Machine builders and small machine shops need a strong, compact pneumatic parallel gripper. It loads heavy metal parts into lathes and fixtures, where there is little room for the jaws to open. They buy it from a catalogue and bolt it to adapters and fingers that they already own. The maker also plans a unit of half the grip, and wants to build it from most of the same machined parts.

**Fixed interfaces**
- Base: M8 screws from below or M6 from the jaw side, on 66 × 38 mm, with two 10 mm centring sleeves on a diagonal.
- Broad side: two M6 screws 66 mm apart, with 10 mm sleeves.
- Fingers: two M6 screws 20 mm apart on each jaw, with 10 mm sleeves.
- Air: G1/8 ports (ISO 16030) on one broad face, or hose-free through the base, 63 mm apart.
- Customers' own switches, M8 inductive or 4 mm round magnetic. The inductive pair must report both ends of travel.

The maker machines, grinds and assembles in a medium-sized shop. Regular suppliers cast, forge, extrude, mould, cut sheet, heat-treat and coat, and sell seals and standard parts.

| Need | Target or limit |
|---|---|
| Jaw travel | 5 mm each |
| Grip, both jaws together, at 6 bar | 2,400 N, near the jaw face |
| Payload held by friction | 11 kg |
| Pull on each jaw, away from the body | 2,000 N |
| Time for one stroke | 0.1 s |
| Size: length × thickness × height | 135 × 55 × 90 mm at most |
| Mass without fingers | 1.25 kg at most |
| Duty | 2 million cycles before the first reseal |
| Surroundings | 5 to 60 °C, oil mist, light dust; no coolant jets |
| Volume | 1,000 a year |
| Cost to make | €350 at most |

The designer's answer:

### What 11 kg asks of the jaws

The part weighs 11 × 9.81 = 108 N. Oily steel fingers have a friction of about 0.1, so 2,400 N of grip holds 240 N, a factor of 2.2. The other case is 2,000 N pulling each jaw out of its guide, 4,000 N in all.

The base screws stand at X ±33 and Y ±19, and leave about 54 mm of length for a cylinder between them.

### Finding the force between four screws

| Layout | At the brief's limits | Verdict |
|---|---|---|
| A piston for each jaw, acting directly | 1,200 N needs 2,000 mm² before friction: a 43 × 56 mm oval on edge. With guide and walls, about 86 mm high | Nearly fills the height, needs a pinion to centre the jaws, and half the grip needs another body |
| One large piston and a wedge | 54 × 43 mm at 55 mm thick pulls 1,060 N. It needs ramps near 17° and 16 mm of travel | Fits, with fewer pieces, but uses all the thickness. The half-force unit inherits the long stroke and tall jaws |
| Two smaller pistons in series and a wedge | Two 51 × 38 mm ovals in a body 50 mm thick | Chosen: without the second stage it is the half-force unit |

Each oval has 1,628 mm², or 1,476 mm² beside its 13.92 mm rod. Closing pulls 2 × 1,476 × 0.6 = 1,771 N. Opening pushes (1,628 + 1,476) × 0.6 = 1,862 N.

With 28° ramps, 5 mm of jaw travel takes 5 / tan 28° = 9.4 mm of piston travel. Friction of 0.1 adds 5.7° to the ramp: 1,771 / tan 33.7° = 2,655 N. The guides take another 177 N. That leaves about 2,480 N before seal drag, so a rating of 2,400 N has little to spare: the seals may take about 56 N of the pull. If they take more, the ramps need a smaller angle and the pistons a longer stroke.

### Jaws that cannot be pulled out

| Guide, 25.5 mm wide overall | Bearing under 2,000 N | Verdict |
|---|---|---|
| One T-rib a side | 2 × 3.75 × 50 mm: 5.3 MPa | More pressure and faster wear |
| Bought ball rails | Not worked out | Extra bought parts, and balls in an open, dusty channel |
| Three ribs a side | 6 × 3 × 50 mm: 2.2 MPa | Chosen |

These are mean pressures; the fingers sit 7 mm outward of the jaw's middle, which nearly doubles the peak.

The ribs are case-hardened steel, with 15° flanks at 5 mm pitch, so a grinding wheel fits between them. The grooves are cut straight into the hard-anodised housing, which saves separate rails. Play is 0.03 mm a flank before coating and 0.015 mm after. The guide is 120 mm long. An open jaw reaches 55.25 mm from the centre and stays inside the 60 mm end.

### A wedge that pulls as well as pushes

The wedge has a hook on each side, running in an oblique T-slot in each jaw. The hook's outer face opens the jaw; its inner face pulls two lips and closes it. In closing, the ramp force is at most 1,771 / 2 / sin 28° = 1,886 N. With the jaws closed, it bears on 2 × 2.9 × 10.9 mm, about 30 MPa, far below the yield of hardened steel; wear is still to be tested.

A chamfered mouth in each slot lets the wedge drop in from above when the jaws stand flush with the housing's ends. So the jaws need no split or bolted lip.

### Two cylinders from one set of seals

The booster repeats the housing's lower part. Its tongue closes the main bore and forms the partition. Both stages share one size of piston seal, rod seal and gasket.

An M6 screw clamps wedge, pistons and spacer into one stack. At 10 N m it holds 10 / (0.2 × 0.006) = 8,300 N, against a 1,771 N pull. The main piston takes both stops; the booster piston stays 0.3 mm clear at each end.

Four M4 screws tie cover, booster and housing. A gripper held by its M8 base threads loads them with (4,000 + 1,862) / 4 = about 1,470 N each. At 3 N m each holds about 3,750 N.

### Air and switches

One G1/8 port feeds the rooms under both pistons; the other feeds those above. The busiest 3 mm gallery carries 3,104 mm² × 94 mm/s, about 41 m/s, so it should not throttle a 0.1 s stroke. Two M5 base ports serve hose-free adapters.

An M8 switch stands in a bracket at each end, under a steel cam in the jaw. One cam is set for open and the other for closed, with at most 0.8 mm between cam and switch. Magnets in the pistons face two slots for 4 mm switches. Hoses and leads stay outside, so nothing flexes within.

### Pieces and how they are made

At 1,000 a year, a cast body would still need its bores, guide and seats machined, on top of its tooling. I mill it from solid. Only the small plastic pieces, 2,000 a year of each, get moulds.

| Piece | Material | Process and what it asks |
|---|---|---|
| Housing | 7075-T6 | Milled, grooves broached right through, hard-anodised |
| Booster | 7075-T6 | Milled with the same bore features, hard-anodised |
| End cover | 6061-T6 | Milled from plate in two set-ups, anodised |
| Both pistons | 7075-T6 | Milled from two sides, anodised |
| Wedge | 16MnCr5 | Rod turned, head milled, hardened, ground; undercut under the head |
| Spacer rod | 16MnCr5 | Turned, hardened, ground |
| Base jaws | 16MnCr5 | Milled, hardened, ground; relieved rib roots |
| Top plate | Stainless 304 | Laser-cut, countersunk |
| Gaskets | NBR | Laser-cut; the band is only 1.5 mm wide |
| Sensor brackets | PA6-GF30 | Moulded; 0.5° draft |
| Cam nuts | PA6-GF30 | Moulded, with brass inserts |
| Switch cams | 11SMnPb30 | Milled, zinc-plated |
| Centring sleeves | 100Cr6 | Turned, hardened, ground |

Bought: screws, washer, plugs, magnets, inserts, quad rings and O-rings.

### Assembly and resealing

1. Fit the housing's plugs and rod seal. Slide in the jaws with their cams until they are flush with the ends.
2. Lower the wedge. Its hooks land 18.3 mm above their closed place; pushed on, they draw the jaws in.
3. From below, add main piston, spacer, sleeves, gasket and booster.
4. Add the booster piston and central screw, then gasket and cover.
5. Fit top plate and brackets, set the cams, and test for leaks.

The piston seals come out from below. The jaws stay in their guide.

### Check against the brief

| Target | Verdict |
|---|---|
| 5 mm a jaw | Met: 9.4 mm × tan 28° = 5.0 mm |
| 2,400 N grip | To be tested; about 2,480 N before seal drag |
| 11 kg | To be tested with the grip; factor 2.2 with short fingers |
| 2,000 N a jaw | Rib pressure 2.2 MPa mean, about 4 MPa at the peak, tie screws hold; to be proof-tested |
| 0.1 s stroke | To be tested |
| Size | Met: 120 × 50 × 81.5 mm, limit 135 × 55 × 90 mm |
| Mass | Met: about 1.1 kg, limit 1.25 kg |
| 2 million cycles | To be tested |
| Surroundings | To be tested; NBR suits the oil and temperatures, but the uncoated steel jaws rely on grease against rust |
| Interfaces | Met in size, at 66 × 38, 66, 20 and 63 mm; switching at both ends to be tested |
| Half-force unit | Met: one stage pulls 886 N, half of 1,771 N; housing with base threads added, jaws, wedge and booster piston carry over; the cover needs a rim 0.3 mm higher, and screws are shorter |
| 1,000 a year | Not shown: milling needs no casting tools, but the machining and grinding hours must be worked out |
| €350 | Not costed; shared seals, a guide without rails and a body without a casting tool serve it, but every piece must be priced before release |

Weak spots that stay open:
- **Long fingers:** with 100 mm fingers, guide friction adds about 2 × 0.1 × 100 / 33 = 0.6 of the grip as drag. Grip falls by more than a third, and 11 kg loses its factor of two. A part could drop on someone, so the catalogue lowers the limit for friction-held parts as fingers get longer. It gives 11 kg up to 18 mm, where 2,400 / 1.11 × 0.1 / (2 × 9.81) = 11.0 kg, and 2,400 / 1.6 × 0.1 / (2 × 9.81) = 7.6 kg at 100 mm. It requires fingers that hold heavier parts by their shape. Buyers must still be asked how long their own fingers are.
- **Off-centre parts:** these load the short rod guides, by an estimated 70 to 90 MPa, still to be tested. Fixtured parts need a compliant mount. If buyers can't fit one, the rod guides must be made longer.
- **Lost air:** there is no spring and the ramps don't lock. An outside check valve must hold the grip. It isn't in the model, and whether buyers will fit it is not yet known.
- **Thin walls:** only 0.8 mm stands between the G1/8 ports and the bore, 0.6 mm outside the M6 counterbores, 1.05 mm between these and the groove tips, and 1.85 mm beside each hook slot. Their fatigue strength must be worked out.
- **Open channel:** the jaw guide isn't sealed; a purge port helps against dust. If the dust test shows wear, the jaws need wipers.

design.py (build123d, millimetres) builds the pieces and their assembly, and ends with product, the parts list, where each made piece names the folder of its shop programs. Its other words: bodies: what moves as one, the first standing still; joins: how the copies of a body hold; joints: a tree, each at 0 in the pose drawn; stops: copies that meet at the end of a range; loops: pins that close a linkage; order: each copy with the way it comes from, and how far; show: about six seconds of the product at work; yearly: how many are made in a year; spec: the ratings, loads, sizes and flows of such a product; drives: what moves each axis; tools: tool points with their payload.

FILE: design.py
"""Pneumatic two-jaw parallel gripper, size 100, 5 mm stroke a jaw, with a booster cylinder.

Pieces are drawn upright: X is jaw travel, Y thickness (the ports face -Y), Z the piston axis toward the jaws."""
import math
from collections import namedtuple

from build123d import *


Thread = namedtuple("Thread", "d pitch core depth drilled")
DRILL_POINT = 140
EDGE = 0.2
LEAD_IN = 0.3

# Outside. Heights count from each body's own base.
THICK, BODY_L, GUIDE_L = 50, 81, 120
HOUSING_H, BOOSTER_H, SHOULDER_Z = 54, 26.5, 24.2
RELIEF, RELIEF_Z = 0.3, 32  # keeps a side mount from pressing on the guide
BEVEL, END_BEVEL = 5, 10.5
RECESS_L, RECESS_H, TONGUE_GAP = 54.6, 6.5, 0.1  # recess and tongue are each finished in one clamping, to 0.02 in height
COVER_SUNK, HEAD_POCKET_W, HEAD_SEAT_Z = 0.2, 7.8, 3.2

# Multi-tooth guide
JAW_W, JAW_OVER_RIBS = 18, 25.5
RIB_FLANK, RIB_COUNT, FIRST_RIB = 15, 3, 2.3
RIB_PITCH, RIB_TIP, RIB_ROOT = 5, 1, 2.6  # room for the grinding wheel between the ribs, and a parallel root where it runs out
RIB_LEAD, FLANK_LEAD = 1, 0.5  # lead-ins of the ribs' tips and flanks
FLANK_PLAY, SIDE_PLAY = 0.03, 0.1  # the hard coat takes 0.015 of each, which leaves a jaw 0.03 of play
CHANNEL_DEPTH, FLOOR_PLAY = 21, 0.2
FLOOR_Z = HOUSING_H - CHANNEL_DEPTH
JAW_Z = FLOOR_Z + FLOOR_PLAY
RIB_ZS = [FLOOR_Z + FIRST_RIB + k * RIB_PITCH for k in range(RIB_COUNT)]
JAW_STROKE, JAW_GAP, JAW_L, JAW_PROUD = 5, 0.25, 50, 1
JAW_H = HOUSING_H + JAW_PROUD - JAW_Z
JAW_STEP_L, JAW_STEP = 14.2, 2.7  # runs under the top plate
FINGER_X, FINGER_PITCH = 22, 20
FINGER_XS = (FINGER_X, FINGER_X + FINGER_PITCH)
FINGER_THREAD = Thread(6, 1, 5, 12.5, 14.5)

# Wedge. Ramp sizes are measured square to the ramps, from the middle of the head's underside.
RAMP = 28
STROKE = JAW_STROKE / math.tan(math.radians(RAMP))
WEDGE_W, WEDGE_L, WEDGE_H, WEB_W, WEDGE_Z = 14, 36.4, 12.8, 6, 30
CORE_FACE, HOOK_IN, HOOK_OUT, HOOK_ROOT, HOOK_EDGE = 6.5, 11.5, 16.5, 0.4, 0.6
TOE_R, HOOK_LEAD = 2.5, 0.6
RAMP_PLAY, CORE_PLAY, HOOK_SLOT_W, NECK_W = 0.02, 0.3, 14.3, 7
SLOT_ROOT = 0.5  # the hook's slot is rounded against cracking; the hook's broken edges clear it
POCKET_L, POCKET_W, POCKET_R, POCKET_Z = 43, 15, 4, 29.8
# With the jaws flush with the housing's ends, the hooks drop straight through a mouth in each slot and land on the ramps.
MOUTH_L, MOUTH_H, MOUTH_PLAY, MOUTH_LEAD = 5.5, 4.2, 0.5, 0.5
ENTRY_OUT = GUIDE_L / 2 - JAW_L - JAW_GAP
ENTRY_LIFT = ENTRY_OUT / math.tan(math.radians(RAMP))
MOUTH_X = WEDGE_L / 2 + MOUTH_PLAY - JAW_GAP - ENTRY_OUT - MOUTH_L / 2

# Cylinder, the same in housing and booster
BORE_L, BORE_W, CEILING_Z = 51, 38, 28
BORE_LEAD, BORE_LEAD_ANGLE = 1.5, 20  # the mouth is wider than the piston's free seal
ROD_BORE, ROD_PLAY, BOSS_D = 14, 0.08, 21
ROD_D = ROD_BORE - ROD_PLAY
ROD_CORD, ROD_GROOVE_D, ROD_GROOVE_W, ROD_GROOVE_Z = 2, 17.3, 2.6, 26.6
GASKET_T, GASKET_WEB, GASKET_GAP, GASKET_HOLE = 1.5, 1.5, 0.1, 3.4  # sheet within 0.15
SEAT_DEPTH, SEAT_OUT = 1.15, 1.8  # with the rim, a closed groove: it squeezes the gasket by 23% and backs it all round
SEAT_R = GASKET_HOLE / 2 + GASKET_WEB + GASKET_GAP
RIM_H, RIM_W, RIM_PLAY, STOP_CLEAR = 3, 2.5, 0.1, 0.3
DISH_DEPTH, AIR_GROOVE_W, HEAD_WELL_D, HEAD_WELL_Z = 2, 3.2, 11, 2
PISTON_H, PISTON_PLAY, PISTON_DISH_D, PISTON_DISH = 9, 0.15, 22, 3
PISTON_STEP_H, PISTON_STEP_W = 1.5, 3.1  # the piston's edge is stepped to sit on the rim
QUAD_CORD, QUAD_GLAND, QUAD_GROOVE_W = 2.62, 2.3, 3.2
SPIGOT_SEAT, SPIGOT_PLAY, SPIGOT_H, SPIGOT_ROOT, SCREW_HOLE = 8.5, 0.02, 2.7, 0.5, 6.4
BLIND_SEAT_H = 3  # the booster piston's seat has a floor, which carries the screw's washer
HUB_CORD, HUB_SEAT_D, HUB_SEAT_H = 1, 11.2, 0.8  # a ring under each rod shoulder shuts the way through the piston
UNDERCUT_W, UNDERCUT = 1.3, 0.25
MAGNET_D, MAGNET_H, MAGNET_AT, MAGNET_SEAT_D, MAGNET_SEAT_H = 5, 2, (2, -15), 5.1, 2.1
ROD_THREAD = Thread(6, 1, 5, 12, 15)
WASHER_D, WASHER_T, PISTON_SCREW_L = 12, 1.6, 40
PISTON_Z = RECESS_H + RIM_H - PISTON_STEP_H
HUB_H = PISTON_H - PISTON_DISH
BOSS_Z = PISTON_Z + HUB_H + STROKE
ROD_L = WEDGE_Z - PISTON_Z - HUB_H
SPACER_L = BOOSTER_H - HUB_H
TONGUE_Z = BOOSTER_H + RECESS_H

# Fastening
MOUNT_X, MOUNT_Y, MOUNT_HOLE, MOUNT_HEAD_D = 33, 19, 6.6, 10.2
MOUNT_HEAD_Z = 34
MOUNT_THREAD = Thread(8, 1.25, 6.8, 16, BOOSTER_H)
SIDE_HOLE_Z, SIDE_SEAT_H = 25, 4
SIDE_HEAD_D, SIDE_HEAD_H = 10.5, 16  # M6 heads, sunk in the port face
SLEEVE_SEAT, SLEEVE_SEAT_H, SLEEVE_PLAY, SLEEVE_H = 10, 3, 0.01, 5.8
SLEEVE_BORE = 8.2  # passes the M8 screws of the base as well as M6
TIE_X, TIE_Y, TIE_HOLE, TIE_L = 16.9, 21.25, 4.3, 40  # the four cover screws also tie the booster to the housing
FRONT_TIE_X, FRONT_TIE_Y = 16.3, 21.4  # the front pair stands between the ports and the gasket seat
TIE_THREAD = Thread(4, 0.7, 3.3, 11.5, 13.5)
PLATE_L = 28
PLATE_W, PLATE_T, PLATE_R, PLATE_GAP = 36, 2.28, 4, 0.2  # fingers pass over the plate with the same gap
PLATE_Z = HOUSING_H + JAW_PROUD - PLATE_GAP - PLATE_T
PLATE_SCREW_X, PLATE_SCREW_Y, PLATE_HOLE, PLATE_SINK = 9.5, 13.5, 3.4, 6.72
PLATE_THREAD = Thread(3, 0.5, 2.5, 4.6, 5.6)

# Air
PORT_X, PORT_Z = 24, 15
PORT_THREAD = Thread(9.728, 0.907, 8.8, 8.8, 10.2)  # G1/8 port to ISO 16030: 7.4 of full thread, then a bottoming tap's lead of 1.5 pitches
PLUG_THREAD = Thread(5, 0.8, 4.2, 6.7, 10.5)
PLUG_L, PLUG_SUNK = 5, 0.3
SPARE_X, CROSS_Z, PURGE_Z = 24.5, 26, 46
GALLERY_D, GALLERY_X, GALLERY_Y, GALLERY_OVER, CROSS_DEPTH = 3, 24, 15, 1, 21
DIRECT_X, DIRECT_SLANT = 31.5, 17
CROSSING_CORD, CROSSING_SEAT_D, CROSSING_SEAT_H = 1.5, 6.6, 1.15

# Switches
SLOT_D, SLOT_IN = 4.2, 1.5
FRONT_SLOT_X, FRONT_SLOT_Z = 3.5, 30  # C-slots for round 4 mm magnetic switches, beside the magnets
END_SLOT_Z = 23  # the end slots key the brackets, and take no switch
BRACKET_L, BRACKET_H, BRACKET_R = 12, 16, 1
BRACKET_W, BRACKET_DRAFT, BRACKET_GAP = 20, 0.5, 0.15
SENSOR_OUT, SENSOR_BORE, SENSOR_HOLE = 5.5, 7.95, 8.3  # for an M8 x 1 barrel, class 6g
SENSOR_WINDOW, SENSOR_LIP = 7, 0.5  # the barrel stops on a lip, 0.8 under the cam
SENSOR_X = BODY_L / 2 + SENSOR_OUT
BRACKET_WALL, KEY_W, KEY_H, KEY_L = 1.8, 2.8, 1, 12
BRACKET_SCREW_Y, BRACKET_SCREW_PITCH, BRACKET_SCREW_L = 6.6, 6.5, 14
BRACKET_HOLE, BRACKET_HEAD_D, BRACKET_HEAD_H = 3, 4.8, 2.7
BRACKET_THREAD = Thread(2.5, 0.45, 2.05, 6.2, 7)
BRACKET_SLIT, EAR_Y, EAR_GAP, EAR_HOLE = 1.2, -3, 0.7, 3.3  # the clamp's ear grips the thinnest barrel, and lands on the housing before it is overstrained
EAR_HOLE_OUT = 0.15  # room for the ear to swing past its screw
EAR_POCKET_W, EAR_POCKET_H = 2.8, 3
BRACKET_Z = SHOULDER_Z - BRACKET_GAP - BRACKET_H / 2
CAM_SLOT_X, CAM_SLOT_W, CAM_SLOT_H, CAM_SLOT_R = 19, 11, 5.5, 2.5
CAM_L, CAM_W, CAM_H, CAM_SCREW_Y, CAM_SCREW_L = 5, 10.9, 5.4, 2.6, 16
CAM_HOLE, CAM_HEAD_D, CAM_HEAD_H, CAM_SEAT_X = 2.2, 4, 2, 1.2
CAM_OVER = 0.4  # the right cam passes its switch's axis by this much when closed, the left when open
CAM_SETTINGS = (SENSOR_X - CAM_OVER - JAW_GAP, SENSOR_X + CAM_OVER - JAW_GAP - JAW_STROKE - CAM_L)
NUT_X, NUT_L, NUT_W, NUT_PLAY, INSERT_D, INSERT_L = 32, 5, 15, 0.1, 3, 4  # the nut is shut in between its pocket and the channel floor


def corners(x, y):
    return [(x, y), (-x, y), (-x, -y), (x, -y)]


MOUNTS = corners(MOUNT_X, MOUNT_Y)
SLEEVES = MOUNTS[::2]
TIES = corners(TIE_X, TIE_Y)[:2] + corners(FRONT_TIE_X, FRONT_TIE_Y)[2:]
PLATE_SCREWS = corners(PLATE_SCREW_X, PLATE_SCREW_Y)
GALLERIES = OPEN_REAR, CLOSE_REAR, CLOSE_FRONT, OPEN_FRONT = corners(GALLERY_X, GALLERY_Y)
DIRECTS = [(DIRECT_X, 0), (-DIRECT_X, 0)]
FRONT_SLOTS = [(x, SLOT_IN - THICK / 2) for x in (FRONT_SLOT_X, -FRONT_SLOT_X)]
END_SLOTS = [(side * (BODY_L / 2 - SLOT_IN), 0) for side in (1, -1)]
SENSORS = [(SENSOR_X, 0), (-SENSOR_X, 0)]
FIXING_SCREWS = [(BRACKET_SCREW_Y, side * BRACKET_SCREW_PITCH / 2) for side in (1, -1)]
CLAMP_SCREW = (-BRACKET_SCREW_Y, 0)
SIDE_HOLES = [(MOUNT_X, SIDE_HOLE_Z), (-MOUNT_X, SIDE_HOLE_Z)]
PORTS = [(PORT_X, PORT_Z), (-PORT_X, PORT_Z)]
SPARE_PORTS = [(SPARE_X, PORT_Z), (-SPARE_X, PORT_Z)]
CROSS_DRILLING = (-GALLERY_X, CROSS_Z)

UP = (Align.CENTER, Align.CENTER, Align.MIN)
DOWN = (Align.CENTER, Align.CENTER, Align.MAX)


# Places: each has its z pointing out of the face.
def on_top(points, z):
    return [Pos(x, y, z) for x, y in points]


def on_base(points, z=0):
    return [Pos(x, y, z) * Rot(180, 0, 0) for x, y in points]


def on_rear(points, sunk=0):
    return [Pos(x, THICK / 2 - sunk, z) * Rot(-90, 0, 0) for x, z in points]


def on_front(points, sunk=0):
    return [Pos(x, sunk - THICK / 2, z) * Rot(90, 0, 0) for x, z in points]


ENDS = [Rot(0, 0, 0), Rot(0, 0, 180)]
ALONG_X = Rot(0, 90, 0)
ALONG_RAMP = Rot(0, 90 - RAMP, 0)  # z square to the right ramp, x down along it
BRACKETS = [Pos(0, 0, BRACKET_Z) * Rot(0, turn, 0) * Pos(BODY_L / 2, 0, 0) for turn in (0, 180)]  # the left one is turned over: both clamps face the front
BRACKET_HOLES = [place * Pos(0, y, z) * ALONG_X for place in BRACKETS for y, z in (*FIXING_SCREWS, CLAMP_SCREW)]
SLANT_L = THICK / 2 / math.cos(math.radians(DIRECT_SLANT))
SLANTS = [Pos(x, y, PORT_Z) * Rot(0, 0, -math.copysign(DIRECT_SLANT, x)) * Rot(90, 0, 0) * Pos(0, 0, SLANT_L) for x, y in DIRECTS]
JAW_RAMP = Pos(-JAW_GAP, 0, WEDGE_Z - JAW_Z) * ALONG_RAMP


# Features, cut at the current locations
def point_height(d):
    return d / 2 / math.tan(math.radians(DRILL_POINT / 2))


def bored(d, depth, lead=0.0):
    Cylinder(d / 2, depth, align=DOWN, mode=Mode.SUBTRACT)
    if lead:
        Cone(d / 2, d / 2 + lead, lead, align=DOWN, mode=Mode.SUBTRACT)


def drilled(d, depth):
    bored(d, depth)
    with Locations((0, 0, -depth)):
        Cone(0, d / 2, point_height(d), align=DOWN, mode=Mode.SUBTRACT)


def tapped(thread, lead=EDGE):
    bored(thread.d, thread.depth, lead)
    drilled(thread.core, thread.drilled)


# Sketches
def oval(inset=0.0, z=0.0):
    with BuildSketch(Plane.XY.offset(z)) as sketch:
        SlotOverall(BORE_L - 2 * inset, BORE_W - 2 * inset)
    return sketch.sketch


def tongue(gap, z):
    """The recess in a body's base, or what lies in it with that gap."""
    with BuildSketch(Plane.XY.offset(z)) as sketch:
        Rectangle(RECESS_L - 2 * gap, THICK)
    return sketch.sketch


def gasket_seat(inset=0.0, z=0.0):
    """It follows the bore along both sides, and takes in the four galleries at the ends."""
    with BuildSketch(Plane.XY.offset(z)) as sketch:
        add(oval(inset - SEAT_OUT))
        Rectangle(2 * GALLERY_X, THICK, mode=Mode.INTERSECT)
        RectangleRounded(RECESS_L - 2 * inset, 2 * (GALLERY_Y + SEAT_R - inset), SEAT_R - inset)
    return sketch.sketch


def rib_half(y, play=0.0):
    """Half a rib's thickness at y from the middle."""
    flank = math.radians(RIB_FLANK)
    return RIB_TIP / 2 + (JAW_OVER_RIBS / 2 - y) * math.tan(flank) + play / math.cos(flank)


def ribbed_outline(rib, z0, z1):
    """A section of the guide as (y, z). rib: its upper half from root to tip, as (y, half the thickness)."""
    root, both_flanks = rib[0][0], [(y, -half) for y, half in rib] + rib[::-1]
    right = [(root, z0), *[(y, z + dz) for z in RIB_ZS for y, dz in both_flanks], (root, z1)]
    return right + [(-y, z) for y, z in reversed(right)]


LAND_Y = JAW_OVER_RIBS / 2 - (RIB_ROOT - RIB_TIP) / 2 / math.tan(math.radians(RIB_FLANK))  # a jaw's flanks are ground from here to the tip
JAW_RIB = [(JAW_W / 2, RIB_ROOT / 2), (LAND_Y, RIB_ROOT / 2), (JAW_OVER_RIBS / 2, RIB_TIP / 2)]
GROOVE = [(y, rib_half(y, FLANK_PLAY)) for y in (JAW_W / 2 + SIDE_PLAY, JAW_OVER_RIBS / 2 + SIDE_PLAY)]
JAW_OUTLINE = [(y, z - JAW_Z) for y, z in ribbed_outline(JAW_RIB, JAW_Z, JAW_Z + JAW_H)]
CHANNEL_OUTLINE = ribbed_outline(GROOVE, FLOOR_Z, HOUSING_H)


def air_groove_end(gallery):
    """Where the groove from a gallery has passed the rim."""
    centre = Vector((BORE_L - BORE_W) / 2, 0)
    end = centre + (Vector(gallery) - centre).normalized() * (BORE_W / 2 - RIM_W - AIR_GROOVE_W)
    return end.X, end.Y


def dish(galleries, z):
    """The hollow under a piston, with the grooves that feed it."""
    with BuildSketch(Plane.XY.offset(z)) as sketch:
        add(oval(RIM_PLAY + RIM_W))
        for gallery in galleries:
            SlotCenterPoint((Vector(gallery) + Vector(air_groove_end(gallery))) / 2, gallery, AIR_GROOVE_W)
    return sketch.sketch


def break_side_edges(part, below=math.inf):
    """The fine bevels that mark the seams on both broad faces."""
    sides = part.faces().filter_by(Plane.XZ).filter_by(lambda face: abs(abs(face.center().Y) - THICK / 2) < 1e-6)
    chamfer([edge for face in sides for edge in face.outer_wire().edges() if edge.center().Z < below], EDGE)


def cylinder_features(boss_z, rod_top):
    """Gasket seat, oval bore, rod boss and seal groove, as housing and booster share them."""
    extrude(gasket_seat(z=RECESS_H), SEAT_DEPTH, mode=Mode.SUBTRACT)
    mouth = RECESS_H + SEAT_DEPTH
    extrude(oval(z=mouth), CEILING_Z - mouth, mode=Mode.SUBTRACT)
    extrude(oval(-BORE_LEAD * math.tan(math.radians(BORE_LEAD_ANGLE)), mouth), BORE_LEAD, taper=BORE_LEAD_ANGLE, mode=Mode.SUBTRACT)
    with Locations((0, 0, boss_z)):
        Cylinder(BOSS_D / 2, CEILING_Z - boss_z, align=UP)
    with Locations(*on_base([(0, 0)], boss_z), (0, 0, rod_top)):
        bored(ROD_BORE, rod_top - boss_z, LEAD_IN)
    with Locations((0, 0, ROD_GROOVE_Z)):
        Cylinder(ROD_GROOVE_D / 2, ROD_GROOVE_W, mode=Mode.SUBTRACT)


def make_housing():
    with BuildPart() as housing:
        Box(BODY_L, THICK, SHOULDER_Z, align=UP)
        extrude(tongue(0, 0), RECESS_H, mode=Mode.SUBTRACT)
        break_side_edges(housing, below=SHOULDER_Z - 1)
        with BuildSketch(Plane.XY.offset(SHOULDER_Z)) as guide:
            Rectangle(GUIDE_L, THICK)
            with Locations(*corners(GUIDE_L / 2, THICK / 2)):
                Polygon((END_BEVEL, 0), (0, BEVEL), (-END_BEVEL, 0), (0, -BEVEL), mode=Mode.SUBTRACT)
        extrude(amount=HOUSING_H - SHOULDER_Z)
        with BuildSketch(Plane.YZ):
            with Locations((THICK / 2, HOUSING_H), (-THICK / 2, HOUSING_H)):
                RegularPolygon(BEVEL, 4)
            with Locations((THICK / 2, RELIEF_Z), (-THICK / 2, RELIEF_Z)):
                Rectangle(2 * RELIEF, HOUSING_H - RELIEF_Z, align=(Align.CENTER, Align.MIN))
            Polygon(*CHANNEL_OUTLINE, align=None)
        extrude(amount=GUIDE_L / 2, both=True, mode=Mode.SUBTRACT)
        ends = housing.edges().group_by(Axis.X)
        chamfer([edge for edge in ends[0] + ends[-1] if abs(edge.center().Y) < JAW_OVER_RIBS / 2 + EDGE and edge.center().Z > SHOULDER_Z + EDGE], LEAD_IN)

        # Pockets for the wedge and the top plate
        with BuildSketch(Plane.XY.offset(POCKET_Z)):
            RectangleRounded(POCKET_L, POCKET_W, POCKET_R)
        extrude(amount=FLOOR_Z - POCKET_Z, mode=Mode.SUBTRACT)
        with BuildSketch(Plane.XY.offset(PLATE_Z)):
            RectangleRounded(PLATE_L + 2 * PLATE_GAP, PLATE_W + 2 * PLATE_GAP, PLATE_R + PLATE_GAP)
        extrude(amount=PLATE_T, mode=Mode.SUBTRACT)
        cylinder_features(BOSS_Z, POCKET_Z)

        # Mounting by the base or by the rear face, each on M6 screws and 10 H7 centring sleeves
        with Locations(*on_top(MOUNTS, HOUSING_H)):
            bored(MOUNT_HEAD_D, HOUSING_H - MOUNT_HEAD_Z)
            bored(MOUNT_HOLE, HOUSING_H)
        with Locations(*on_base(SLEEVES)):
            bored(SLEEVE_SEAT, SLEEVE_SEAT_H, EDGE)
        with Locations(*on_rear(SIDE_HOLES)):
            bored(SLEEVE_SEAT, SIDE_SEAT_H, EDGE)
            bored(MOUNT_HOLE, THICK)
        with Locations(*on_front(SIDE_HOLES)):
            bored(SIDE_HEAD_D, SIDE_HEAD_H, EDGE)
        with Locations(*on_base(TIES, RECESS_H)):
            tapped(TIE_THREAD, lead=0)
        with Locations(*on_top(PLATE_SCREWS, PLATE_Z)):
            tapped(PLATE_THREAD)
        with Locations(*BRACKET_HOLES):
            tapped(BRACKET_THREAD)

        # Air. Each main port meets its front gallery and, by a slanted hole, its direct port.
        # The right galleries go down under the pistons; the left ones rise to the cross-drilling under the ceiling.
        with Locations(*on_front(PORTS)):
            bored(PORT_THREAD.d, PORT_THREAD.depth, EDGE)
            bored(PORT_THREAD.core, PORT_THREAD.drilled)
        with Locations(*on_rear([*SPARE_PORTS, CROSS_DRILLING]), *on_front([CROSS_DRILLING]), *on_rear([(0, PURGE_Z)], RELIEF)):
            tapped(PLUG_THREAD)
        with Locations(*on_rear([CROSS_DRILLING]), *on_front([CROSS_DRILLING])):
            drilled(GALLERY_D, CROSS_DEPTH)
        with Locations(*on_rear([(0, PURGE_Z)])):
            bored(GALLERY_D, THICK / 2)
        with Locations(*on_base([OPEN_FRONT, OPEN_REAR, *DIRECTS])):
            drilled(GALLERY_D, PORT_Z + GALLERY_OVER)
        with Locations(*on_base([CLOSE_FRONT, CLOSE_REAR])):
            drilled(GALLERY_D, CROSS_Z + GALLERY_OVER)
        with Locations(*SLANTS):
            drilled(GALLERY_D, SLANT_L)

        # Switch holes and slots
        with Locations(*on_base(SENSORS, SHOULDER_Z)):
            bored(SENSOR_HOLE, FLOOR_Z - SENSOR_LIP - SHOULDER_Z)
            bored(SENSOR_WINDOW, FLOOR_Z - SHOULDER_Z)
        with Locations(*on_base(FRONT_SLOTS)):
            drilled(SLOT_D, FRONT_SLOT_Z)
        with Locations(*on_base(END_SLOTS)):
            drilled(SLOT_D, END_SLOT_Z)
    return housing.part


def make_booster():
    with BuildPart() as booster:
        Box(BODY_L, THICK, BOOSTER_H, align=UP)
        extrude(tongue(TONGUE_GAP, BOOSTER_H), RECESS_H)
        extrude(tongue(0, 0), RECESS_H, mode=Mode.SUBTRACT)
        break_side_edges(booster)

        # The rim enters the main bore, and stops the main piston
        extrude(oval(RIM_PLAY, TONGUE_Z), RIM_H)
        chamfer(booster.faces().sort_by(Axis.Z)[-1].edges(), LEAD_IN)
        extrude(dish([OPEN_FRONT, OPEN_REAR], TONGUE_Z - DISH_DEPTH), DISH_DEPTH + RIM_H, mode=Mode.SUBTRACT)
        cylinder_features(BOSS_Z + STOP_CLEAR, TONGUE_Z - DISH_DEPTH)

        with Locations(*on_base(MOUNTS)):
            bored(MOUNT_THREAD.d, MOUNT_THREAD.depth, EDGE)
            bored(MOUNT_THREAD.core, BOOSTER_H)
        with Locations(*on_base(SLEEVES), *on_top(SLEEVES, BOOSTER_H)):
            bored(SLEEVE_SEAT, SLEEVE_SEAT_H, EDGE)
        with Locations(*on_base(TIES)):
            bored(TIE_HOLE, TONGUE_Z)
        with Locations(*on_base(FRONT_SLOTS + END_SLOTS)):
            bored(SLOT_D, TONGUE_Z)

        # Air: direct ports, the opening gallery, the closing gallery and its cross-drilling
        with Locations(*on_base(DIRECTS)):
            tapped(PLUG_THREAD)
        with Locations(*on_top(DIRECTS, BOOSTER_H)):
            bored(CROSSING_SEAT_D, CROSSING_SEAT_H)
            bored(GALLERY_D, BOOSTER_H)
        with Locations(*on_top([OPEN_FRONT], TONGUE_Z)):
            bored(GALLERY_D, TONGUE_Z)
        with Locations(*on_top([CLOSE_REAR], TONGUE_Z)):
            drilled(GALLERY_D, TONGUE_Z - CROSS_Z + GALLERY_OVER)
        with Locations(*on_rear([CROSS_DRILLING])):
            tapped(PLUG_THREAD)
            drilled(GALLERY_D, CROSS_DEPTH)
    return booster.part


def make_end_cover():
    with BuildPart() as cover:
        extrude(tongue(TONGUE_GAP, COVER_SUNK), RECESS_H - COVER_SUNK)
        chamfer(cover.faces().sort_by(Axis.Z)[0].edges(), EDGE)
        extrude(oval(RIM_PLAY, RECESS_H), RIM_H - STOP_CLEAR)
        chamfer(cover.faces().sort_by(Axis.Z)[-1].edges(), LEAD_IN)
        extrude(dish([OPEN_FRONT], RECESS_H - DISH_DEPTH), DISH_DEPTH + RIM_H, mode=Mode.SUBTRACT)
        with Locations((0, 0, RECESS_H)):
            bored(HEAD_WELL_D, RECESS_H - HEAD_WELL_Z)
        with BuildSketch():
            for x, y in TIES:
                SlotCenterPoint((x, math.copysign(THICK / 2, y)), (x, y), HEAD_POCKET_W)
        extrude(amount=HEAD_SEAT_Z, mode=Mode.SUBTRACT)
        with Locations(*on_base(TIES)):
            bored(TIE_HOLE, RECESS_H)
        with Locations(*on_base(FRONT_SLOTS)):
            bored(SLOT_D, RECESS_H)
    return cover.part


def make_gasket():
    """A band along the seat's wall, with an eye round each gallery."""
    with BuildPart() as gasket:
        with BuildSketch():
            add(gasket_seat(GASKET_GAP))
            with BuildSketch(mode=Mode.SUBTRACT):
                add(gasket_seat(GASKET_GAP + GASKET_WEB))
                with Locations(*GALLERIES):
                    Circle(GASKET_HOLE / 2 + GASKET_WEB, mode=Mode.SUBTRACT)
            with Locations(*GALLERIES):
                Circle(GASKET_HOLE / 2, mode=Mode.SUBTRACT)
        extrude(amount=GASKET_T)
    return gasket.part


def piston_body():
    """Both pistons, but for their middle hole."""
    with BuildPart() as body:
        extrude(oval(PISTON_PLAY, PISTON_STEP_H), PISTON_H - PISTON_STEP_H)
        chamfer(body.edges().filter_by(Plane.XY), LEAD_IN)
        extrude(oval(PISTON_STEP_W), PISTON_STEP_H)
        with BuildSketch(Plane.XY.offset(PISTON_H / 2)):
            add(oval())
            add(oval(QUAD_GLAND), mode=Mode.SUBTRACT)
        extrude(amount=QUAD_GROOVE_W / 2, both=True, mode=Mode.SUBTRACT)
        with Locations((0, 0, PISTON_H)):
            bored(PISTON_DISH_D, PISTON_DISH, LEAD_IN)
        with Locations((0, 0, HUB_H)):
            bored(HUB_SEAT_D, HUB_SEAT_H)
        with Locations(*on_top([MAGNET_AT], PISTON_H)):
            bored(MAGNET_SEAT_D, MAGNET_SEAT_H)
    return body.part


def make_piston():
    with BuildPart() as piston:
        add(piston_body())
        with Locations(*on_base([(0, 0)])):
            bored(SPIGOT_SEAT, HUB_H, SPIGOT_ROOT)
    return piston.part


def make_booster_piston():
    with BuildPart() as piston:
        add(piston_body())
        with Locations((0, 0, HUB_H)):
            bored(SPIGOT_SEAT, BLIND_SEAT_H)
        with Locations(*on_base([(0, 0)])):
            bored(SCREW_HOLE, HUB_H, LEAD_IN)
    return piston.part


def rod_end():
    """Spigot and shoulder as (r, z), with the shoulder at z = 0."""
    spigot, rod = (SPIGOT_SEAT - SPIGOT_PLAY) / 2, ROD_D / 2
    return [(spigot - LEAD_IN, -SPIGOT_H), (spigot, LEAD_IN - SPIGOT_H), (spigot, 0), (rod - LEAD_IN, 0), (rod, 2 * LEAD_IN)]


def round_roots(section, *shoulders):
    spigot = (SPIGOT_SEAT - SPIGOT_PLAY) / 2
    fillet([section.vertices().sort_by_distance((spigot, z, 0))[0] for z in shoulders], SPIGOT_ROOT)


def make_spacer_rod():
    with BuildPart() as spacer:
        with BuildSketch(Plane.XZ) as section:
            half = [(SCREW_HOLE / 2, -SPIGOT_H), *rod_end()]
            Polygon(*half, *[(r, SPACER_L - z) for r, z in reversed(half)], align=None)
            round_roots(section, 0, SPACER_L)
        revolve(axis=Axis.Z)
    return spacer.part


def make_wedge():
    with BuildPart() as wedge:
        with BuildSketch():
            RectangleRounded(WEDGE_L, WEDGE_W, TOE_R)
        extrude(amount=WEDGE_H)
        for end in ENDS:
            # Across the ramp: all but the hook, the web and the core is cut away
            ramp = Plane(end * ALONG_RAMP)
            with BuildSketch(Plane(ramp.origin, x_dir=ramp.y_dir, z_dir=ramp.x_dir)):
                with Locations((0, HOOK_OUT)):
                    Rectangle(WEDGE_W, WEDGE_H, align=(Align.CENTER, Align.MIN))
                with Locations(*[(side * WEDGE_W / 2, face) for side in (1, -1) for face in (HOOK_IN, HOOK_OUT)]):
                    RegularPolygon(HOOK_EDGE, 4)
                with Locations(*[(side * WEDGE_W / 2, (CORE_FACE + HOOK_IN) / 2) for side in (1, -1)]):
                    RectangleRounded(WEDGE_W - WEB_W, HOOK_IN - CORE_FACE, HOOK_ROOT)
            extrude(amount=WEDGE_L, both=True, mode=Mode.SUBTRACT)
            # The hook's lower edges lead it in between the jaw's side walls
            with BuildSketch(Plane(end * Plane.YZ.offset(HOOK_IN).location)):
                with Locations((WEDGE_W / 2, 0), (-WEDGE_W / 2, 0)):
                    RegularPolygon(HOOK_LEAD, 4)
            extrude(amount=WEDGE_L / 2, mode=Mode.SUBTRACT)
        with BuildSketch(Plane.XZ) as section:
            neck = ROD_D / 2 - UNDERCUT
            rod = [(0, -SPIGOT_H), *rod_end(), (ROD_D / 2, ROD_L - UNDERCUT_W), (neck, ROD_L - UNDERCUT_W), (neck, ROD_L), (0, ROD_L)]
            Polygon(*[(r, z - ROD_L) for r, z in rod], align=None)
            round_roots(section, -ROD_L)
        revolve(axis=Axis.Z)
        with Locations(*on_base([(0, 0)], -ROD_L - SPIGOT_H)):
            tapped(ROD_THREAD)
    return wedge.part


def make_base_jaw():
    with BuildPart() as jaw:
        with BuildSketch(Plane.YZ):
            Polygon(*JAW_OUTLINE, align=None)
        extrude(amount=JAW_L)
        chamfer(jaw.faces().sort_by(Axis.X)[0].edges(), FLANK_LEAD)
        with BuildSketch():
            with Locations(*[(JAW_L / 2 + x, y) for x, y in corners(JAW_L / 2, JAW_OVER_RIBS / 2)]):
                RegularPolygon(RIB_LEAD, 4)
        extrude(amount=JAW_H, mode=Mode.SUBTRACT)
        with Locations((0, 0, JAW_H)):
            Box(2 * JAW_STEP_L, JAW_W, 2 * JAW_STEP, mode=Mode.SUBTRACT)

        # The mouth that takes the hook
        for lead, depth, taper in ((0, MOUTH_H, 0), (MOUTH_LEAD, MOUTH_LEAD, 45)):
            with BuildSketch(Plane(on_base([(MOUTH_X, 0)], JAW_H - JAW_STEP)[0])):
                RectangleRounded(MOUTH_L + 2 * lead, HOOK_SLOT_W + 2 * lead, TOE_R + lead)
            extrude(amount=depth, taper=taper, mode=Mode.SUBTRACT)

        # The oblique T-slot: room for the wedge's core, its web and its hook
        ramp = Plane(JAW_RAMP)
        with BuildSketch(Plane(ramp.origin, x_dir=ramp.y_dir, z_dir=ramp.x_dir)):
            Rectangle(HOOK_SLOT_W, 2 * (CORE_FACE + CORE_PLAY))
            Rectangle(NECK_W, 2 * HOOK_OUT)
            with Locations((0, (HOOK_IN + HOOK_OUT) / 2)):
                RectangleRounded(HOOK_SLOT_W, HOOK_OUT - HOOK_IN + 2 * RAMP_PLAY, SLOT_ROOT)
        extrude(amount=JAW_L, both=True, mode=Mode.SUBTRACT)

        # Slot for the switch cam, and the cross pocket that keys its nut
        with BuildSketch():
            with Locations((JAW_L, 0)):
                RectangleRounded(2 * (JAW_L - CAM_SLOT_X), CAM_SLOT_W, CAM_SLOT_R)
            with Locations((NUT_X, 0)):
                SlotOverall(NUT_W, NUT_L, rotation=90)
        extrude(amount=CAM_SLOT_H, mode=Mode.SUBTRACT)

        # Fingers go on M6 screws and 10 H7 centring sleeves
        with Locations(*on_top([(x, 0) for x in FINGER_XS], JAW_H)):
            bored(SLEEVE_SEAT, SLEEVE_SEAT_H, LEAD_IN)
            tapped(FINGER_THREAD, lead=0)
    return jaw.part


def make_top_plate():
    with BuildPart() as plate:
        with BuildSketch():
            RectangleRounded(PLATE_L, PLATE_W, PLATE_R)
        extrude(amount=PLATE_T)
        with Locations(*on_top(PLATE_SCREWS, PLATE_T)):
            bored(PLATE_HOLE, PLATE_T, (PLATE_SINK - PLATE_HOLE) / 2)
    return plate.part


def bracket_block():
    """The bracket without its sensor bore and slit. Its back lies at x = 0.
    Two screws fix its solid side; the third draws the ear toward the housing, and clamps the switch."""
    with BuildPart() as block:
        with BuildSketch(Plane.YZ):
            Rectangle(BRACKET_W, BRACKET_H)
        extrude(amount=BRACKET_L, taper=BRACKET_DRAFT)
        outer_edges = block.faces().sort_by(Axis.X)[-1].edges().sort_by(Axis.Z)
        fillet([outer_edges[0], outer_edges[-1]], BRACKET_R)
        Box(KEY_H, KEY_W, KEY_L, align=(Align.MAX, Align.CENTER, Align.CENTER))
        with Locations(*[Pos(BRACKET_L, y, z) * ALONG_X for y, z in (*FIXING_SCREWS, CLAMP_SCREW)]):
            bored(BRACKET_HEAD_D, BRACKET_HEAD_H)

        # The ear stands off the housing; its two pockets and the screw holes are cored from behind
        with Locations((0, EAR_Y, 0)):
            Box(EAR_GAP, BRACKET_W, BRACKET_H, align=(Align.MIN, Align.MAX, Align.CENTER), mode=Mode.SUBTRACT)
        with BuildSketch(Plane.YZ):
            with Locations(*FIXING_SCREWS):
                Circle(BRACKET_HOLE / 2)
            with Locations((-BRACKET_SCREW_Y - EAR_HOLE_OUT, 0)):
                Circle(EAR_HOLE / 2)
            with Locations(((EAR_POCKET_W - BRACKET_W) / 2 + BRACKET_WALL, 0)):
                with GridLocations(0, BRACKET_H - 2 * BRACKET_WALL - EAR_POCKET_H, 1, 2):
                    RectangleRounded(EAR_POCKET_W, EAR_POCKET_H, BRACKET_R / 2)
        extrude(amount=BRACKET_L - BRACKET_HEAD_H, taper=BRACKET_DRAFT, mode=Mode.SUBTRACT)
    return block.part


def bracket_clamp(beyond=0.0):
    """The sensor bore, and the slit that parts the ear from the back."""
    with BuildPart() as clamp:
        with Locations((SENSOR_OUT, 0, BRACKET_H / 2)):
            Cylinder(SENSOR_BORE / 2, BRACKET_H + beyond, align=DOWN)
        with Locations((0, EAR_Y, BRACKET_H / 2)):
            Box(SENSOR_OUT, BRACKET_SLIT, BRACKET_H + beyond, align=(Align.MIN, Align.MIN, Align.MAX))
    return clamp.part


def make_sensor_bracket():
    with BuildPart() as bracket:
        add(bracket_block())
        add(bracket_clamp(), mode=Mode.SUBTRACT)
    return bracket.part


def make_cam_nut():
    with BuildPart() as nut:
        with BuildSketch():
            SlotOverall(NUT_W - 2 * NUT_PLAY, NUT_L - 2 * NUT_PLAY, rotation=90)
        extrude(amount=CAM_H / 2, both=True)
        with Locations(*[Pos(NUT_L, y, 0) * ALONG_X for y in (CAM_SCREW_Y, -CAM_SCREW_Y)]):
            bored(INSERT_D, 2 * NUT_L)
    return nut.part


def make_switch_cam():
    with BuildPart() as cam:
        Box(CAM_L, CAM_W, CAM_H, align=(Align.MIN, Align.CENTER, Align.CENTER))
        # One screw's head pulls the cam in; the other's pushes it out, and is turned through the small hole. Set against each other, they lock
        with Locations(Pos(CAM_L, CAM_SCREW_Y, 0) * ALONG_X):
            bored(CAM_HEAD_D, CAM_L - CAM_SEAT_X)
            bored(CAM_HOLE, CAM_L)
        with Locations(Pos(0, -CAM_SCREW_Y, 0) * Rot(0, -90, 0)):
            bored(CAM_HEAD_D, CAM_SEAT_X + CAM_HEAD_H)
            bored(CAM_HOLE, CAM_L)
    return cam.part


def make_centring_sleeve():
    with BuildPart() as sleeve:
        Cylinder((SLEEVE_SEAT - SLEEVE_PLAY) / 2, SLEEVE_H)
        chamfer(sleeve.edges().filter_by(GeomType.CIRCLE), LEAD_IN)
        Hole(SLEEVE_BORE / 2)
    return sleeve.part


# Bought parts
def socket(across_flats, depth, z):
    with BuildSketch(Plane.XY.offset(z)) as hexagon:
        RegularPolygon(across_flats / 2, 6, major_radius=False)
    extrude(hexagon.sketch, -depth, mode=Mode.SUBTRACT)


def make_cap_screw(d, length, head_d, head_h, key):
    with BuildPart() as screw:
        Cylinder(head_d / 2, head_h, align=UP)
        chamfer(screw.edges().sort_by(Axis.Z)[-1], d / 12)
        Cylinder(d / 2, length, align=DOWN)
        chamfer(screw.edges().sort_by(Axis.Z)[0], d / 10)
        socket(key, 0.55 * head_h, head_h)
    return screw.part


def make_plate_screw(d=3, length=6, key=2):
    with BuildPart() as screw:
        Cone(d / 2, PLATE_SINK / 2, (PLATE_SINK - d) / 2, align=DOWN)
        Cylinder(d / 2, length, align=DOWN)
        chamfer(screw.edges().sort_by(Axis.Z)[0], d / 10)
        socket(key, 1.3, 0)
    return screw.part


def make_plug(key=2.5):
    with BuildPart() as plug:
        Cylinder(PLUG_THREAD.d / 2, PLUG_L, align=DOWN)
        chamfer(plug.edges().filter_by(GeomType.CIRCLE), 0.4)
        socket(key, 2, 0)
    return plug.part


def make_insert(thread=2):
    with BuildPart() as insert:
        Cylinder(INSERT_D / 2, INSERT_L, align=DOWN)
        Hole(thread / 2)
    return insert.part


def make_washer():
    with BuildPart() as washer:
        Cylinder(WASHER_D / 2, WASHER_T, align=UP)
        Hole(SCREW_HOLE / 2)
    return washer.part


def make_magnet():
    with BuildPart() as magnet:
        Cylinder(MAGNET_D / 2, MAGNET_H, align=UP)
    return magnet.part


def make_o_ring(bore, cord):
    with BuildPart() as ring:
        Torus((bore + cord) / 2, cord / 2)
    return ring.part


def make_piston_seal():
    """A quad ring, as it lies in the oval groove."""
    lobe, straight = QUAD_CORD / 5, BORE_L - BORE_W
    with BuildPart() as seal:
        with BuildSketch(Plane.YZ.offset(straight / 2)) as section:
            with Locations(((BORE_W - QUAD_GLAND) / 2, 0)):
                Rectangle(QUAD_CORD - lobe, QUAD_CORD - lobe)
                with GridLocations(QUAD_CORD - 2 * lobe, QUAD_CORD - 2 * lobe, 2, 2):
                    Circle(lobe)
        revolve(axis=Axis((straight / 2, 0, 0), (0, 0, -1)), revolution_arc=180)
        extrude(section.sketch, -straight)
        add(seal.part.rotate(Axis.Z, 180))
    return seal.part

ON_BOOSTER = Pos(0, 0, THICK / 2) * Rot(90, 0, 0)
ON_HOUSING = ON_BOOSTER * Pos(0, 0, BOOSTER_H)
STAGES = [ON_HOUSING, ON_BOOSTER]
JAWS = [ON_HOUSING * end * Pos(JAW_GAP, 0, JAW_Z) for end in ENDS]
CAM_LINES = [jaw * Pos(0, 0, CAM_SLOT_H - CAM_H / 2) for jaw in JAWS]
CAM_SIDES = (CAM_SCREW_Y, -CAM_SCREW_Y)
PLUGS = [
    *[ON_HOUSING * place for place in on_rear([*SPARE_PORTS, CROSS_DRILLING]) + on_rear([(0, PURGE_Z)], RELIEF) + on_front([CROSS_DRILLING])],
    *[ON_BOOSTER * place for place in on_rear([CROSS_DRILLING]) + on_base(DIRECTS)],
]

if __name__ == "__main__":
    piston_seal, gasket, jaw = make_piston_seal(), make_gasket(), make_base_jaw()
    bracket, cam, cam_nut, sleeve = make_sensor_bracket(), make_switch_cam(), make_cam_nut(), make_centring_sleeve()
    rod_seal, crossing_ring = make_o_ring(ROD_BORE, ROD_CORD), make_o_ring(GALLERY_D, CROSSING_CORD)
    hub_ring, magnet, insert = make_o_ring(SPIGOT_SEAT, HUB_CORD), make_magnet(), make_insert()
    cover_screw, bracket_screw = make_cap_screw(4, TIE_L, 7, 2.8, 2.5), make_cap_screw(2.5, BRACKET_SCREW_L, 4.5, 2.5, 2)
    cam_screw, plate_screw, plug = make_cap_screw(2, CAM_SCREW_L, 3.8, CAM_HEAD_H, 1.5), make_plate_screw(), make_plug()
    under_piston = ON_BOOSTER * Pos(0, 0, PISTON_Z)
    assembly = Compound(children=[
        ON_HOUSING * make_housing(),  # Housing-1
        ON_BOOSTER * make_booster(),  # Booster-1
        ON_BOOSTER * make_end_cover(),  # End cover-1
        ON_HOUSING * Pos(0, 0, PLATE_Z) * make_top_plate(),  # Top plate-1
        ON_HOUSING * Pos(0, 0, WEDGE_Z) * make_wedge(),  # Wedge-1
        ON_BOOSTER * Pos(0, 0, PISTON_Z + HUB_H) * make_spacer_rod(),  # Spacer rod-1
        under_piston * Pos(0, 0, -WASHER_T) * make_washer(),  # Washer-1
        under_piston * Pos(0, 0, -WASHER_T) * Rot(180, 0, 0) * make_cap_screw(6, PISTON_SCREW_L, 10, 4, 4),  # Piston screw-1
        ON_HOUSING * Pos(0, 0, PISTON_Z) * make_piston(),  # Piston-1
        under_piston * make_booster_piston(),  # Booster piston-1
        *[stage * Pos(0, 0, PISTON_Z + PISTON_H / 2) * piston_seal for stage in STAGES],  # Piston seal
        *[stage * Pos(0, 0, PISTON_Z + HUB_H - HUB_SEAT_H / 2) * hub_ring for stage in STAGES],  # Hub ring
        *[stage * Pos(*MAGNET_AT, PISTON_Z + PISTON_H - MAGNET_SEAT_H) * magnet for stage in STAGES],  # Magnet
        *[stage * Pos(0, 0, ROD_GROOVE_Z) * rod_seal for stage in STAGES],  # Rod seal
        *[stage * Pos(0, 0, RECESS_H + (SEAT_DEPTH - GASKET_T) / 2) * gasket for stage in STAGES],  # Gasket
        *[ON_HOUSING * place * crossing_ring for place in on_top(DIRECTS, -CROSSING_SEAT_H / 2)],  # Crossing ring
        *[ON_HOUSING * place * sleeve for place in on_top(SLEEVES, SLEEVE_SEAT_H - SLEEVE_H / 2)],  # Centring sleeve
        *[place * jaw for place in JAWS],  # Base jaw
        *[line * Pos(NUT_X, 0, 0) * cam_nut for line in CAM_LINES],  # Cam nut
        *[line * Pos(NUT_X - NUT_L / 2 + NUT_PLAY, y, 0) * Rot(0, -90, 0) * insert for line in CAM_LINES for y in CAM_SIDES],  # Insert
        *[line * Pos(x, 0, 0) * cam for line, x in zip(CAM_LINES, CAM_SETTINGS)],  # Switch cam
        *[line * Pos(x + CAM_SEAT_X, y, 0) * ALONG_X * cam_screw for line, x in zip(CAM_LINES, CAM_SETTINGS) for y in CAM_SIDES],  # Cam screw
        *[ON_HOUSING * place * bracket for place in BRACKETS],  # Sensor bracket
        *[ON_HOUSING * place * Pos(0, 0, BRACKET_L - BRACKET_HEAD_H) * bracket_screw for place in BRACKET_HOLES],  # Bracket screw
        *[ON_BOOSTER * place * cover_screw for place in on_base(TIES, HEAD_SEAT_Z)],  # Cover screw
        *[ON_HOUSING * place * plate_screw for place in on_top(PLATE_SCREWS, PLATE_Z + PLATE_T)],  # Plate screw
        *[place * Pos(0, 0, -PLUG_SUNK) * plug for place in PLUGS],  # Plug
    ])


def at(frame, x, y, z):
    return [round(v, 3) for v in (frame * Pos(x, y, z)).position]


def put(way, travel, *copies, **more):
    return {"put": list(copies), "from": way, "travel": travel, **more}


def copies(name, *numbers):
    return [f"{name}-{n}" for n in numbers]


TO_JAWS, TO_BASE, TO_REAR, TO_FRONT = [0, -1, 0], [0, 1, 0], [0, 0, 1], [0, 0, -1]
OUTWARD = {1: [1, 0, 0], 2: [-1, 0, 0]}
PISTONS = {1: "Piston-1", 2: "Booster piston-1"}
BAR, GRIP = 6, 2400  # rated pressure; force of both jaws together, in N
BORE_AREA = math.pi * BORE_W ** 2 / 4 + BORE_W * (BORE_L - BORE_W)
RING_AREA = BORE_AREA - math.pi * ROD_D ** 2 / 4
CLOSING_PULL, OPENING_PUSH = round(2 * RING_AREA * BAR / 10), round((BORE_AREA + RING_AREA) * BAR / 10)


def jaw_copies(n):
    return [f"Base jaw-{n}", f"Cam nut-{n}", f"Switch cam-{n}", *copies("Insert", 2 * n - 1, 2 * n), *copies("Cam screw", 2 * n - 1, 2 * n)]


def jaw_steps(n):
    cam_set = [{"put": [f"Cam nut-{n}"]}, put(OUTWARD[3 - n], 8, *copies("Insert", 2 * n - 1, 2 * n)), put(OUTWARD[n], 20, f"Cam screw-{2 * n}"),
               put(OUTWARD[n], 12, f"Switch cam-{n}"), put(OUTWARD[n], 24, f"Cam screw-{2 * n - 1}")]
    return [{"group": f"jaw {n}", "steps": [{"put": [f"Base jaw-{n}"]}, {"group": f"cam {n}", "steps": cam_set}, put(TO_BASE, 10, f"@cam {n}")]},
            put(OUTWARD[n], 65, f"@jaw {n}")]


def wedge_step():
    """Both jaws are pushed flush with the housing's ends, and the wedge is lowered until its hooks lie on their ramps, ENTRY_LIFT above its place.
    Pushed on, it draws the jaws in as in any closing stroke. The offsets are those of that landing, seen from the wedge."""
    below = Vector(TO_BASE) * ENTRY_LIFT
    aside = {copy: list(below) for copy in ("Housing-1", "Rod seal-1", *copies("Plug", 1, 2, 3, 4, 5))}
    aside |= {copy: list(below + Vector(OUTWARD[n]) * ENTRY_OUT) for n in (1, 2) for copy in jaw_copies(n)}
    return put(TO_JAWS, 30, "Wedge-1", aside=aside)


def piston_steps(n):
    return [{"group": f"piston {n}", "steps": [{"put": [PISTONS[n]]}, put(TO_JAWS, 5, f"Magnet-{n}"), put(TO_JAWS, 6, f"Hub ring-{n}"),
                                               put(TO_BASE, 10, f"Piston seal-{n}")]},
            put(TO_BASE, 25, f"@piston {n}")]


def ramp_pin(n, jaw):
    ramp = Plane(ON_HOUSING * Pos(0, 0, WEDGE_Z) * ENDS[n - 1] * ALONG_RAMP)
    return {"between": [jaw, "pistons"], "type": "slot", "at": list(ramp.from_local_coords((0, 0, (HOOK_IN + HOOK_OUT) / 2))),
            "axis": TO_REAR, "along": list(ramp.x_dir)}


product = {
    "name": "Pneumatic parallel gripper 100, short stroke, with booster",
    "yearly": 1000,
    "pieces": {
        "Housing": {"folder": "housing", "material": "aluminium 7075-T6", "finish": "#a9a37c anodised aluminium"},
        "Booster": {"folder": "booster", "material": "aluminium 7075-T6", "finish": "#857a45 anodised aluminium"},
        "End cover": {"folder": "end_cover", "material": "aluminium 6061-T6", "finish": "#aaab8c anodised aluminium"},
        "Piston": {"folder": "piston", "material": "aluminium 7075-T6", "finish": "#c4c29c anodised aluminium"},
        "Booster piston": {"folder": "booster_piston", "material": "aluminium 7075-T6", "finish": "#c4c29c anodised aluminium"},
        "Wedge": {"folder": "wedge", "material": "case-hardening steel 16MnCr5", "finish": "steel"},
        "Spacer rod": {"folder": "spacer_rod", "material": "case-hardening steel 16MnCr5", "finish": "steel"},
        "Base jaw": {"folder": "base_jaw", "material": "case-hardening steel 16MnCr5", "finish": "steel"},
        "Top plate": {"folder": "top_plate", "material": "stainless steel 304", "finish": "stainless steel"},
        "Gasket": {"folder": "gasket", "material": "rubber NBR", "finish": "#a5561e rubber"},
        "Sensor bracket": {"folder": "sensor_bracket", "material": "PA6-GF30", "finish": "black plastic"},
        "Cam nut": {"folder": "cam_nut", "material": "PA6-GF30", "finish": "black plastic"},
        "Switch cam": {"folder": "switch_cam", "material": "free-cutting steel 11SMnPb30", "finish": "zinc steel"},
        "Centring sleeve": {"folder": "centring_sleeve", "material": "bearing steel 100Cr6", "finish": "steel"},
        "Piston seal": {"bought": "quad ring 40.94 x 2.62 NBR 70", "material": "rubber NBR", "finish": "black rubber", "grams": 1},
        "Rod seal": {"bought": "ORING 14x2", "material": "rubber NBR"},
        "Crossing ring": {"bought": "ORING 3x1.5", "material": "rubber NBR"},
        "Hub ring": {"bought": "ORING 8.5x1", "material": "rubber NBR"},
        "Washer": {"bought": "ISO7089 M6", "finish": "zinc steel"},
        "Magnet": {"bought": "MAGNET 5x2"},
        "Insert": {"bought": "INSERT M2x4"},
        "Piston screw": {"bought": "low-head socket screw DIN 7984 M6x40 10.9", "material": "steel", "finish": "blackened steel", "grams": 10,
                         "threads": [{"male": True, "d": 6, "pitch": 1, "from": [0, 0, 18 - PISTON_SCREW_L], "to": [0, 0, -PISTON_SCREW_L]}]},
        "Cover screw": {"bought": "low-head socket screw DIN 7984 M4x40 10.9", "material": "steel", "finish": "zinc steel", "grams": 4.7,
                        "threads": [{"male": True, "d": 4, "pitch": 0.7, "from": [0, 0, 14 - TIE_L], "to": [0, 0, -TIE_L]}]},
        "Plate screw": {"bought": "ISO10642 M3x6", "finish": "zinc steel"},
        # Bracket screws have a locking patch, and take 0.1 N m; the clamp's is only run down to its seat until a switch is fitted
        "Bracket screw": {"bought": f"ISO4762 M2.5x{BRACKET_SCREW_L}", "finish": "zinc steel"},
        "Cam screw": {"bought": "ISO4762 M2x16", "finish": "zinc steel"},
        "Plug": {"bought": "ISO4026 M5x5", "finish": "zinc steel"},
    },
    "bodies": {
        "body": ["Housing-1", "Booster-1"],
        "pistons": ["Wedge-1", "Spacer rod-1", "Piston screw-1", "Washer-1", *PISTONS.values(), *[f"{name}-{n}" for name in ("Piston seal", "Hub ring", "Magnet") for n in (1, 2)]],
        "right jaw": jaw_copies(1),
        "left jaw": jaw_copies(2),
    },
    "joins": [
        *[[f"Magnet-{n}", PISTONS[n], "glue"] for n in (1, 2)],
        *[[f"Insert-{n}", f"Cam nut-{(n + 1) // 2}", "press"] for n in (1, 2, 3, 4)],  # knurled, and melted in
    ],
    "joints": [
        {"name": "piston", "type": "slide", "on": "body", "moves": "pistons", "at": at(ON_HOUSING, 0, 0, ROD_GROOVE_Z), "axis": TO_JAWS, "range": [0, STROKE]},
        *[{"name": side, "type": "slide", "on": "body", "moves": side, "at": at(JAWS[n - 1], JAW_L / 2, 0, RIB_ZS[1] - JAW_Z), "axis": OUTWARD[n], "range": [0, JAW_STROKE]}
          for n, side in ((1, "right jaw"), (2, "left jaw"))],
    ],
    "loops": [ramp_pin(1, "right jaw"), ramp_pin(2, "left jaw")],
    "stops": [{"joint": "piston", "at": 0, "between": ["Piston-1", "Booster-1"]}, {"joint": "piston", "at": STROKE, "between": ["Piston-1", "Housing-1"]}],
    "drives": [{"joint": "piston", "by": ["Housing-1", "Piston-1"], "rated": CLOSING_PULL, "peak": OPENING_PUSH, "speed": 94}],
    "tools": [{"on": "Base jaw-1", "at": at(JAWS[0], FINGER_X + FINGER_PITCH / 2, 0, JAW_H), "payload_kg": 11}],
    "order": [
        {"put": ["Housing-1"]},
        put(TO_REAR, 10, *copies("Plug", 1, 2, 3, 4)),
        put(TO_FRONT, 10, "Plug-5"),
        put(TO_BASE, 35, "Rod seal-1"),
        *jaw_steps(1),
        *jaw_steps(2),
        wedge_step(),
        *piston_steps(1),
        put(TO_BASE, 15, "Spacer rod-1"),
        put(TO_BASE, 10, *copies("Centring sleeve", 1, 2)),
        put(TO_BASE, 15, "Gasket-1"),
        {"group": "booster", "steps": [{"put": ["Booster-1"]}, put(TO_REAR, 10, "Plug-6"), put(TO_BASE, 10, *copies("Plug", 7, 8)),
                                       put(TO_BASE, 35, "Rod seal-2"), put(TO_JAWS, 12, *copies("Crossing ring", 1, 2))]},
        put(TO_BASE, 30, "@booster"),
        *piston_steps(2),
        put(TO_BASE, 15, "Washer-1"),
        put(TO_BASE, 55, "Piston screw-1"),
        put(TO_BASE, 15, "Gasket-2"),
        put(TO_BASE, 15, "End cover-1"),
        put(TO_BASE, 50, *copies("Cover screw", 1, 2, 3, 4)),
        put(TO_JAWS, 10, "Top plate-1"),
        put(TO_JAWS, 12, *copies("Plate screw", 1, 2, 3, 4)),
        *[step for n in (1, 2) for step in (put(OUTWARD[n], 25, f"Sensor bracket-{n}"), put(OUTWARD[n], 30, *copies("Bracket screw", 3 * n - 2, 3 * n - 1, 3 * n)))],
    ],
    "show": [{"move": {"piston": position}, "seconds": 1} for position in (STROKE, 0) * 3],
    # Supply: air at 2.5 to 6 bar from a 5/2 valve outside. Port A (right) opens the jaws, port B (left) closes them.
    # The gripper has no leads of its own: its switches are accessories, inductive in the brackets or magnetic in the two front slots.
    "spec": {
        "size": [GUIDE_L, BOOSTER_H + HOUSING_H + JAW_PROUD, THICK],
        "grams": 1100,
        "mates": [["Housing-1", "G1/8"], ["Booster-1", "M8"], ["Base jaw-1", "M6"], ["Base jaw-2", "M6"]],
        "work": [{"drive": "piston", "by": "fluid", "out": "right jaw", "travel": JAW_STROKE, "newtons": GRIP, "rated": CLOSING_PULL}],
        "loads": [{"in": "Housing-1", "bar": BAR}, {"in": "Booster-1", "bar": BAR},
                  *[{"on": f"Base jaw-{n}", "newtons": 2000, "way": TO_JAWS, "at": at(JAWS[n - 1], FINGER_X + FINGER_PITCH / 2, 0, JAW_H)} for n in (1, 2)]],
        # Port A to the room under each piston, port B to the room over each
        "flows": [{"of": "air", "bar": BAR, "in": at(ON_HOUSING, side * PORT_X, 3 - THICK / 2, PORT_Z), "out": at(stage, side * BORE_L / 3, 0, z), "bore": 2}
                  for side, z in ((1, RECESS_H - 1), (-1, CROSS_Z)) for stage in STAGES],
    },
}
